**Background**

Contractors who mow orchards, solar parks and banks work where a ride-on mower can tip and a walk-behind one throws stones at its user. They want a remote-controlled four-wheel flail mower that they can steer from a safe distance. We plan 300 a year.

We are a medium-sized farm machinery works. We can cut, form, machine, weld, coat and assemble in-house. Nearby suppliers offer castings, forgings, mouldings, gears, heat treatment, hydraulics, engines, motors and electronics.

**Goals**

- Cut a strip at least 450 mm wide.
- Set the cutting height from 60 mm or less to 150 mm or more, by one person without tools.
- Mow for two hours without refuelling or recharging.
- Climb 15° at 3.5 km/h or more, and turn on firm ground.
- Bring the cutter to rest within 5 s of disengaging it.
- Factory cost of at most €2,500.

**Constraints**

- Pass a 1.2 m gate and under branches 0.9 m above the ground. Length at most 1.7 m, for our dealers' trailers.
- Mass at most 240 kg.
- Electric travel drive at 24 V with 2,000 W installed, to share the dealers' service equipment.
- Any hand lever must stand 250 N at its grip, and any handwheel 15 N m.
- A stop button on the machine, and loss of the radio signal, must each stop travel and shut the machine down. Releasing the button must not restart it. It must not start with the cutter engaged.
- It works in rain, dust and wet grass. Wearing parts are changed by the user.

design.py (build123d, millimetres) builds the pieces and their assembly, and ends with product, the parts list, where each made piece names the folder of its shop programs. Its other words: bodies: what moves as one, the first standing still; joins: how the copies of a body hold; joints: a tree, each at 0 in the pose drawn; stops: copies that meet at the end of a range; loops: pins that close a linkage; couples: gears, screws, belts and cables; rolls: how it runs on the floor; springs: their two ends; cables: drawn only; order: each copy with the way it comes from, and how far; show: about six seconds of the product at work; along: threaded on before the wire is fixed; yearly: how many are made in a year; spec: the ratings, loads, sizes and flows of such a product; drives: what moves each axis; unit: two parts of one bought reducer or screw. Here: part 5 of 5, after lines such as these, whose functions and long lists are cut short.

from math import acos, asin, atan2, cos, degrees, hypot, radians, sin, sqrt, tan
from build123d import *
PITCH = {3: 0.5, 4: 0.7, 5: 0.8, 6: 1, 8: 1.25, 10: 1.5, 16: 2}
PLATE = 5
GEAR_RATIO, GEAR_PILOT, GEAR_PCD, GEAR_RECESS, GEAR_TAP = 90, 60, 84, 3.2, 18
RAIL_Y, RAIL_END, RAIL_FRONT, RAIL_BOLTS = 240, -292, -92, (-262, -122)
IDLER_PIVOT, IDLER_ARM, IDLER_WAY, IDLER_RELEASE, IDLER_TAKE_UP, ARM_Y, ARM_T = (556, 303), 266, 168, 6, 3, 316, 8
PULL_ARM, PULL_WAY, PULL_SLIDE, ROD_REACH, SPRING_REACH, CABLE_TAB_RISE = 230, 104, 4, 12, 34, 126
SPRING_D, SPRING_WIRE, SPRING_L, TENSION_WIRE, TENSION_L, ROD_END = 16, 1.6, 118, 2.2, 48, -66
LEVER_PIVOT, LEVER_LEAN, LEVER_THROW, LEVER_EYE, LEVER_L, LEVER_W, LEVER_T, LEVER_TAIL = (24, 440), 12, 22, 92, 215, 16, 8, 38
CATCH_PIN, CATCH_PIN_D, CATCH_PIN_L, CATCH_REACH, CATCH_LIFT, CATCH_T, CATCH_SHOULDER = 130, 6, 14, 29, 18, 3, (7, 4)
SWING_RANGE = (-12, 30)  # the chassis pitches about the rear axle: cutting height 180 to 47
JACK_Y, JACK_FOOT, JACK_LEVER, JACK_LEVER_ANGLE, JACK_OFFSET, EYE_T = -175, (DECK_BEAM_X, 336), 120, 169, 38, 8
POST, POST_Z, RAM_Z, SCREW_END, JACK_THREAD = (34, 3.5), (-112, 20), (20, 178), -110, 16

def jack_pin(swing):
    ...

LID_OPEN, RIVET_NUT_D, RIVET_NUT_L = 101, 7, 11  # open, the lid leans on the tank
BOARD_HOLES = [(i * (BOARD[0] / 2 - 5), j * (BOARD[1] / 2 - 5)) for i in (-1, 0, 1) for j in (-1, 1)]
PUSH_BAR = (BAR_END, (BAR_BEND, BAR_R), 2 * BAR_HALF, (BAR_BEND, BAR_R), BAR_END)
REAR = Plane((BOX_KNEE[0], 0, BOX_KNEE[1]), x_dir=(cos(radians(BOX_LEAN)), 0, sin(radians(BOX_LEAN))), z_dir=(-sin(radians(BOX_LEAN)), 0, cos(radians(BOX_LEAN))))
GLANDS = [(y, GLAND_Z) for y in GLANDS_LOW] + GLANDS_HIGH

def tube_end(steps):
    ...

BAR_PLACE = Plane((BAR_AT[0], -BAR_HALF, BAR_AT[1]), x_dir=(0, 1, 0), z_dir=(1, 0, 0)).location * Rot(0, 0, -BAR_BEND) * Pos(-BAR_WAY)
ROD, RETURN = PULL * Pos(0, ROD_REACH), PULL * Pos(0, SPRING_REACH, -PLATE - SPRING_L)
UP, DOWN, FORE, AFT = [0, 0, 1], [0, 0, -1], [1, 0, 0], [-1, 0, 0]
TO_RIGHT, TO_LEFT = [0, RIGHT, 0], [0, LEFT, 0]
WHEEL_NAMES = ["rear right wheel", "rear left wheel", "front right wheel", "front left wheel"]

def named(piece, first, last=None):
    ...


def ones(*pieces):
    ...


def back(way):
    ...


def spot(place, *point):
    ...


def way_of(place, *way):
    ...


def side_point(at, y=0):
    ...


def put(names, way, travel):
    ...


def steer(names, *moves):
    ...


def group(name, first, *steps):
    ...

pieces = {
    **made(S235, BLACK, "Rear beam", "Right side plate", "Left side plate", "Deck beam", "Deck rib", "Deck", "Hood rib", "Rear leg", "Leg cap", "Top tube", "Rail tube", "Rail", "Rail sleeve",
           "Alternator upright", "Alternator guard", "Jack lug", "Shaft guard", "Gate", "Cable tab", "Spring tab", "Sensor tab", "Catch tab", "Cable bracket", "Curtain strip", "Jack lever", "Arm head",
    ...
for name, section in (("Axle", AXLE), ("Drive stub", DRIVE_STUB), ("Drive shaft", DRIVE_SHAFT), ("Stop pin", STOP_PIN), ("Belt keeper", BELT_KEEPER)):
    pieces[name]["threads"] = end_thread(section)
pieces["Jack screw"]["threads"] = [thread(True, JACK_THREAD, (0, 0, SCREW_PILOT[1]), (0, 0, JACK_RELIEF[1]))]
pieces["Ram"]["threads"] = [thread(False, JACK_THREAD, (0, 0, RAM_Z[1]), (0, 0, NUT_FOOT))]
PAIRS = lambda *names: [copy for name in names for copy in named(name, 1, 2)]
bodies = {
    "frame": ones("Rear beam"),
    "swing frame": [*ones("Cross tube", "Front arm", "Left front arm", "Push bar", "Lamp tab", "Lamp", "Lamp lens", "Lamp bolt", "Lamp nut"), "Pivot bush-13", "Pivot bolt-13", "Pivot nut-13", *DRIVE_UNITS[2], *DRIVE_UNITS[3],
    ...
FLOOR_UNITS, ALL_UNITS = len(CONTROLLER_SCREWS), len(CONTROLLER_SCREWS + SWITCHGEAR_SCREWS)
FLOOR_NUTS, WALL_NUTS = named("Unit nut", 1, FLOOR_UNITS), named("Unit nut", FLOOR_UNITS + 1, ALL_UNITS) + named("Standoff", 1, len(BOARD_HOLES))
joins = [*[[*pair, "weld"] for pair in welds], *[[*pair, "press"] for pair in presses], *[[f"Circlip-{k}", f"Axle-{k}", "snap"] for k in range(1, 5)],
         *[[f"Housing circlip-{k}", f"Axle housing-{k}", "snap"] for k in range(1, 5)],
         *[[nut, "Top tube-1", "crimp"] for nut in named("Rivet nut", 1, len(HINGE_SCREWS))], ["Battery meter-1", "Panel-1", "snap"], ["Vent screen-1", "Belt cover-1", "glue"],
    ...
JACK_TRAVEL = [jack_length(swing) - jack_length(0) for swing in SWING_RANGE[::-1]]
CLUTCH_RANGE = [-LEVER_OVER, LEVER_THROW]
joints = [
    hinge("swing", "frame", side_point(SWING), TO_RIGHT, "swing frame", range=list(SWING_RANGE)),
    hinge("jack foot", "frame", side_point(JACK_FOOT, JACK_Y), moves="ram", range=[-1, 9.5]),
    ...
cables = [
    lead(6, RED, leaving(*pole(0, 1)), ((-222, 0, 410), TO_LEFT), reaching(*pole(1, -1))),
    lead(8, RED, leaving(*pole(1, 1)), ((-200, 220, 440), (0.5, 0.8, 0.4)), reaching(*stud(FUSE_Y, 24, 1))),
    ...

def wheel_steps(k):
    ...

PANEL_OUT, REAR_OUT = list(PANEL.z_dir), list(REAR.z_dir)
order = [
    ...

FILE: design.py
    # electrical box
    group("box", "Box tub-1", put(PAIRS("Strap nut") + FLOOR_NUTS, DOWN, 10), put(WALL_NUTS, FORE, 15),
          put("Battery tray-1", UP, 350), put("Rear wall-1", AFT, 20), put("Right wall-1", TO_RIGHT, 20), put("Left wall-1", TO_LEFT, 20), put("Lid seat-1", UP, 20), put("Filter-1", TO_LEFT, 25),
          put(named("Gland", 1, len(GLANDS)), FORE, 15), put(named("Gland nut", 1, len(GLANDS)), AFT, 15),
          steer(PAIRS("Motor controller"), (0, 0, 40), (-25, 0, 0), (0, 0, 310)), put(named("Unit screw", 1, FLOOR_UNITS), UP, 60), steer(ones("Contactor", "Isolator", "Fuse holder", "Control fuse", "Receiver", "Control board"), (-20, 0, 0), (0, -10, 0), (0, 0, 200)),
          put(named("Unit screw", FLOOR_UNITS + 1, ALL_UNITS) + named("Board screw", 1, len(BOARD_HOLES)), AFT, 70), *[put(name, TO_LEFT, 40) for name in ("Fan guard-1", "Fan-1", "Fan guard-2")], put("Fan louvre-1", TO_RIGHT, 20), put(named("Fan screw", 1, 4), TO_RIGHT, 45), put(named("Fan nut", 1, 4), TO_LEFT, 20),
          put(ones("Charging socket", "Antenna"), TO_LEFT, 30), put(["Switch nut M19-2", "Switch nut M12-2"], TO_RIGHT, 30),
          put(ones("Latch base", "Latch lever"), TO_RIGHT, 20), put(PAIRS("Latch rivet"), TO_LEFT, 10)),
    steer("@box", (0, 0, 2), (-280, 0, 0)), *[steer([f"Floor washer-{k}", f"Floor washer-{k + 2}"], (0, 0, 70), (-180 - x, 0, 0), (0, 0, 300)) for k, x in enumerate(RAIL_BOLTS, 1)],
    put(named("Floor bolt", 1, 4), UP, 55), put(named("Floor nut", 1, 4), DOWN, 25),

    put("Battery-1", UP, 350), put("Battery-2", UP, 350), put("Battery strap-1", UP, 350), put(PAIRS("Strap bolt"), UP, 20),
    group("panel", "Panel-1", put(PAIRS("Panel nut"), back(REAR_OUT), 15), put("Panel nut-3", TO_LEFT, 15), put("Panel nut-4", TO_RIGHT, 15),
          put(ones("Battery meter", "Start button", "Power button", "Lamp switch"), PANEL_OUT, 45), put(ones("Stop switch", "Stop knob"), PANEL_OUT, 55),
          put([*PAIRS("Switch nut M22"), "Switch nut M19-1", "Switch nut M12-1"], back(PANEL_OUT), 50)),
    put("@panel", list(REAR.x_dir), 140), put(PAIRS("Panel washer"), REAR_OUT, 15), put("Panel washer-3", TO_RIGHT, 15), put("Panel washer-4", TO_LEFT, 15),
    put(PAIRS("Panel bolt"), REAR_OUT, 25), put("Panel bolt-3", TO_RIGHT, 25), put("Panel bolt-4", TO_LEFT, 25),
    group("lid", "Lid-1", put(ones("Hinge leaf", "Lid leaf"), UP, 15), put("Gasket-1", DOWN, 15), put("Latch keeper-1", TO_RIGHT, 15), put(named("Latch rivet", 3, 4), TO_LEFT, 10)),
    put("@lid", UP, 40) | {"aside": {"Latch lever-1": [0, -8, 0]}},  # the latch is swung open meanwhile
    put(named("Hinge screw", 1, 4), UP, 20), put(ones("Transmitter", "Transmitter keys"), UP, 20),
    # wheels and fittings
    *[step for k in range(4) for step in wheel_steps(k)],
    put(ones("Lamp", "Lamp lens"), TO_RIGHT, 60), put("Lamp bolt-1", TO_RIGHT, 35), put("Lamp nut-1", TO_LEFT, 20),
    put("Ball knob-1", way_of(BAR_PLACE, -1, 0, 0), 30), put("Ball knob-2", way_of(BAR_PLACE * tube_end(PUSH_BAR), 0, 0, 1), 30),
]

product = {
    "name": "Remote-controlled four-wheel flail mower",
    "yearly": 300,
    "pieces": pieces,
    "bodies": bodies,
    "joins": joins,
    "joints": joints,
    "loops": [{"between": ["post", "swing frame"], "at": side_point(jack_pin(0), JACK_Y), "axis": TO_LEFT}],
    "couples": [
        {"follows": "jack", "drive": "handwheel", "ratio": PITCH[JACK_THREAD] / 360, "between": ["Ram-1", "Jack screw-1"]},
        {"follows": "rotor", "drive": "crank", "between": ["Rotor pulley-1", "Engine pulley-1"], "belt": "Cutter belt-1"},
        {"follows": "idler", "drive": "crank", "between": ["Idler wheel-1", "Engine pulley-1"], "belt": "Cutter belt-2", "crossed": True},
        {"follows": "alternator", "drive": "crank", "between": ["Alternator rotor-1", "Coupling pulley-1"], "belt": "Alternator belt-1"},
        {"follows": "idler arm", "drive": "clutch", "ratio": IDLER_RELEASE / LEVER_THROW, "cable": True},
        {"follows": "pull rod", "drive": "clutch", "ratio": PULL_SLIDE / LEVER_THROW, "cable": True},
        *[{"follows": f"{wheel} motor", "drive": wheel, "ratio": GEAR_RATIO, "between": [f"Motor rotor-{k}", f"Gearbox output-{k}"], "unit": True} for k, wheel in enumerate(WHEEL_NAMES, 1)],
    ],
    "stops": [{"joint": "jack", "at": JACK_TRAVEL[1], "between": ["Screw pin-1", "Ram-1"]}, {"joint": "swing", "at": SWING_RANGE[1], "between": ["Stop pin-1", "Right side plate-1"]},
              *[{"joint": "clutch", "at": at, "between": ["Clutch lever-1", "Gate-1"]} for at in CLUTCH_RANGE], *[{"joint": "catch", "at": at, "between": ["Catch-1", "Gate-1"]} for at in (0, CATCH_LIFT)],
              {"joint": "idler arm", "at": IDLER_RELEASE, "between": ["Brake pad-1", "Rotor pulley-1"]}, {"joint": "pull rod", "at": PULL_SLIDE, "between": ["Cable stud-1", "Pull lug-1"]},
              {"joint": "lid", "at": LID_OPEN, "between": ["Lid-1", "Fuel tank-1"]}],
    "springs": [{"copy": "Idler spring-1", "from": ["frame", spot(RETURN, 0, 0, 0)], "to": ["idler arm", spot(RETURN, 0, 0, SPRING_L)]},
                {"copy": "Tension spring-1", "from": ["pull rod", spot(ROD, 0, 0, -PLATE - TENSION_L)], "to": ["idler arm", spot(ROD, 0, 0, -PLATE)]}],
    "drives": [*[{"joint": wheel, "by": [f"Motor stator-{k}", f"Motor rotor-{k}"], "rated": 72, "peak": 120, "speed": 385, "brake": True} for k, wheel in enumerate(WHEEL_NAMES, 1)],
               {"joint": "crank", "by": ["Crankcase-1", "Crankshaft-1"], "rated": 12.7, "peak": 14, "speed": 21600}],
    "rolls": {"along": FORE, "wheels": [[wheel, f"Tyre-{k}"] for k, wheel in enumerate(WHEEL_NAMES, 1)]},
    "cables": cables,
    "order": order,
    "show": [{"move": {"handwheel": -7200}, "seconds": 1.2}, {"move": {"handwheel": 0}, "seconds": 1}, {"light": True, "seconds": 0.3},
             {"move": {"crank": 2160, "roll": 900}, "seconds": 3, "steady": True}, {"move": {"catch": CATCH_LIFT}, "seconds": 0.3},
             {"move": {"clutch": LEVER_THROW, "roll": 500}, "seconds": 1}, {"move": {"catch": 0}, "seconds": 0.2}],
    "spec": {"grams": 185000, "volts": 24, "watts": 2000,
             "loads": [{"joint": "clutch", "newtons": 250}, {"joint": "handwheel", "newton_metres": 15}]},
}
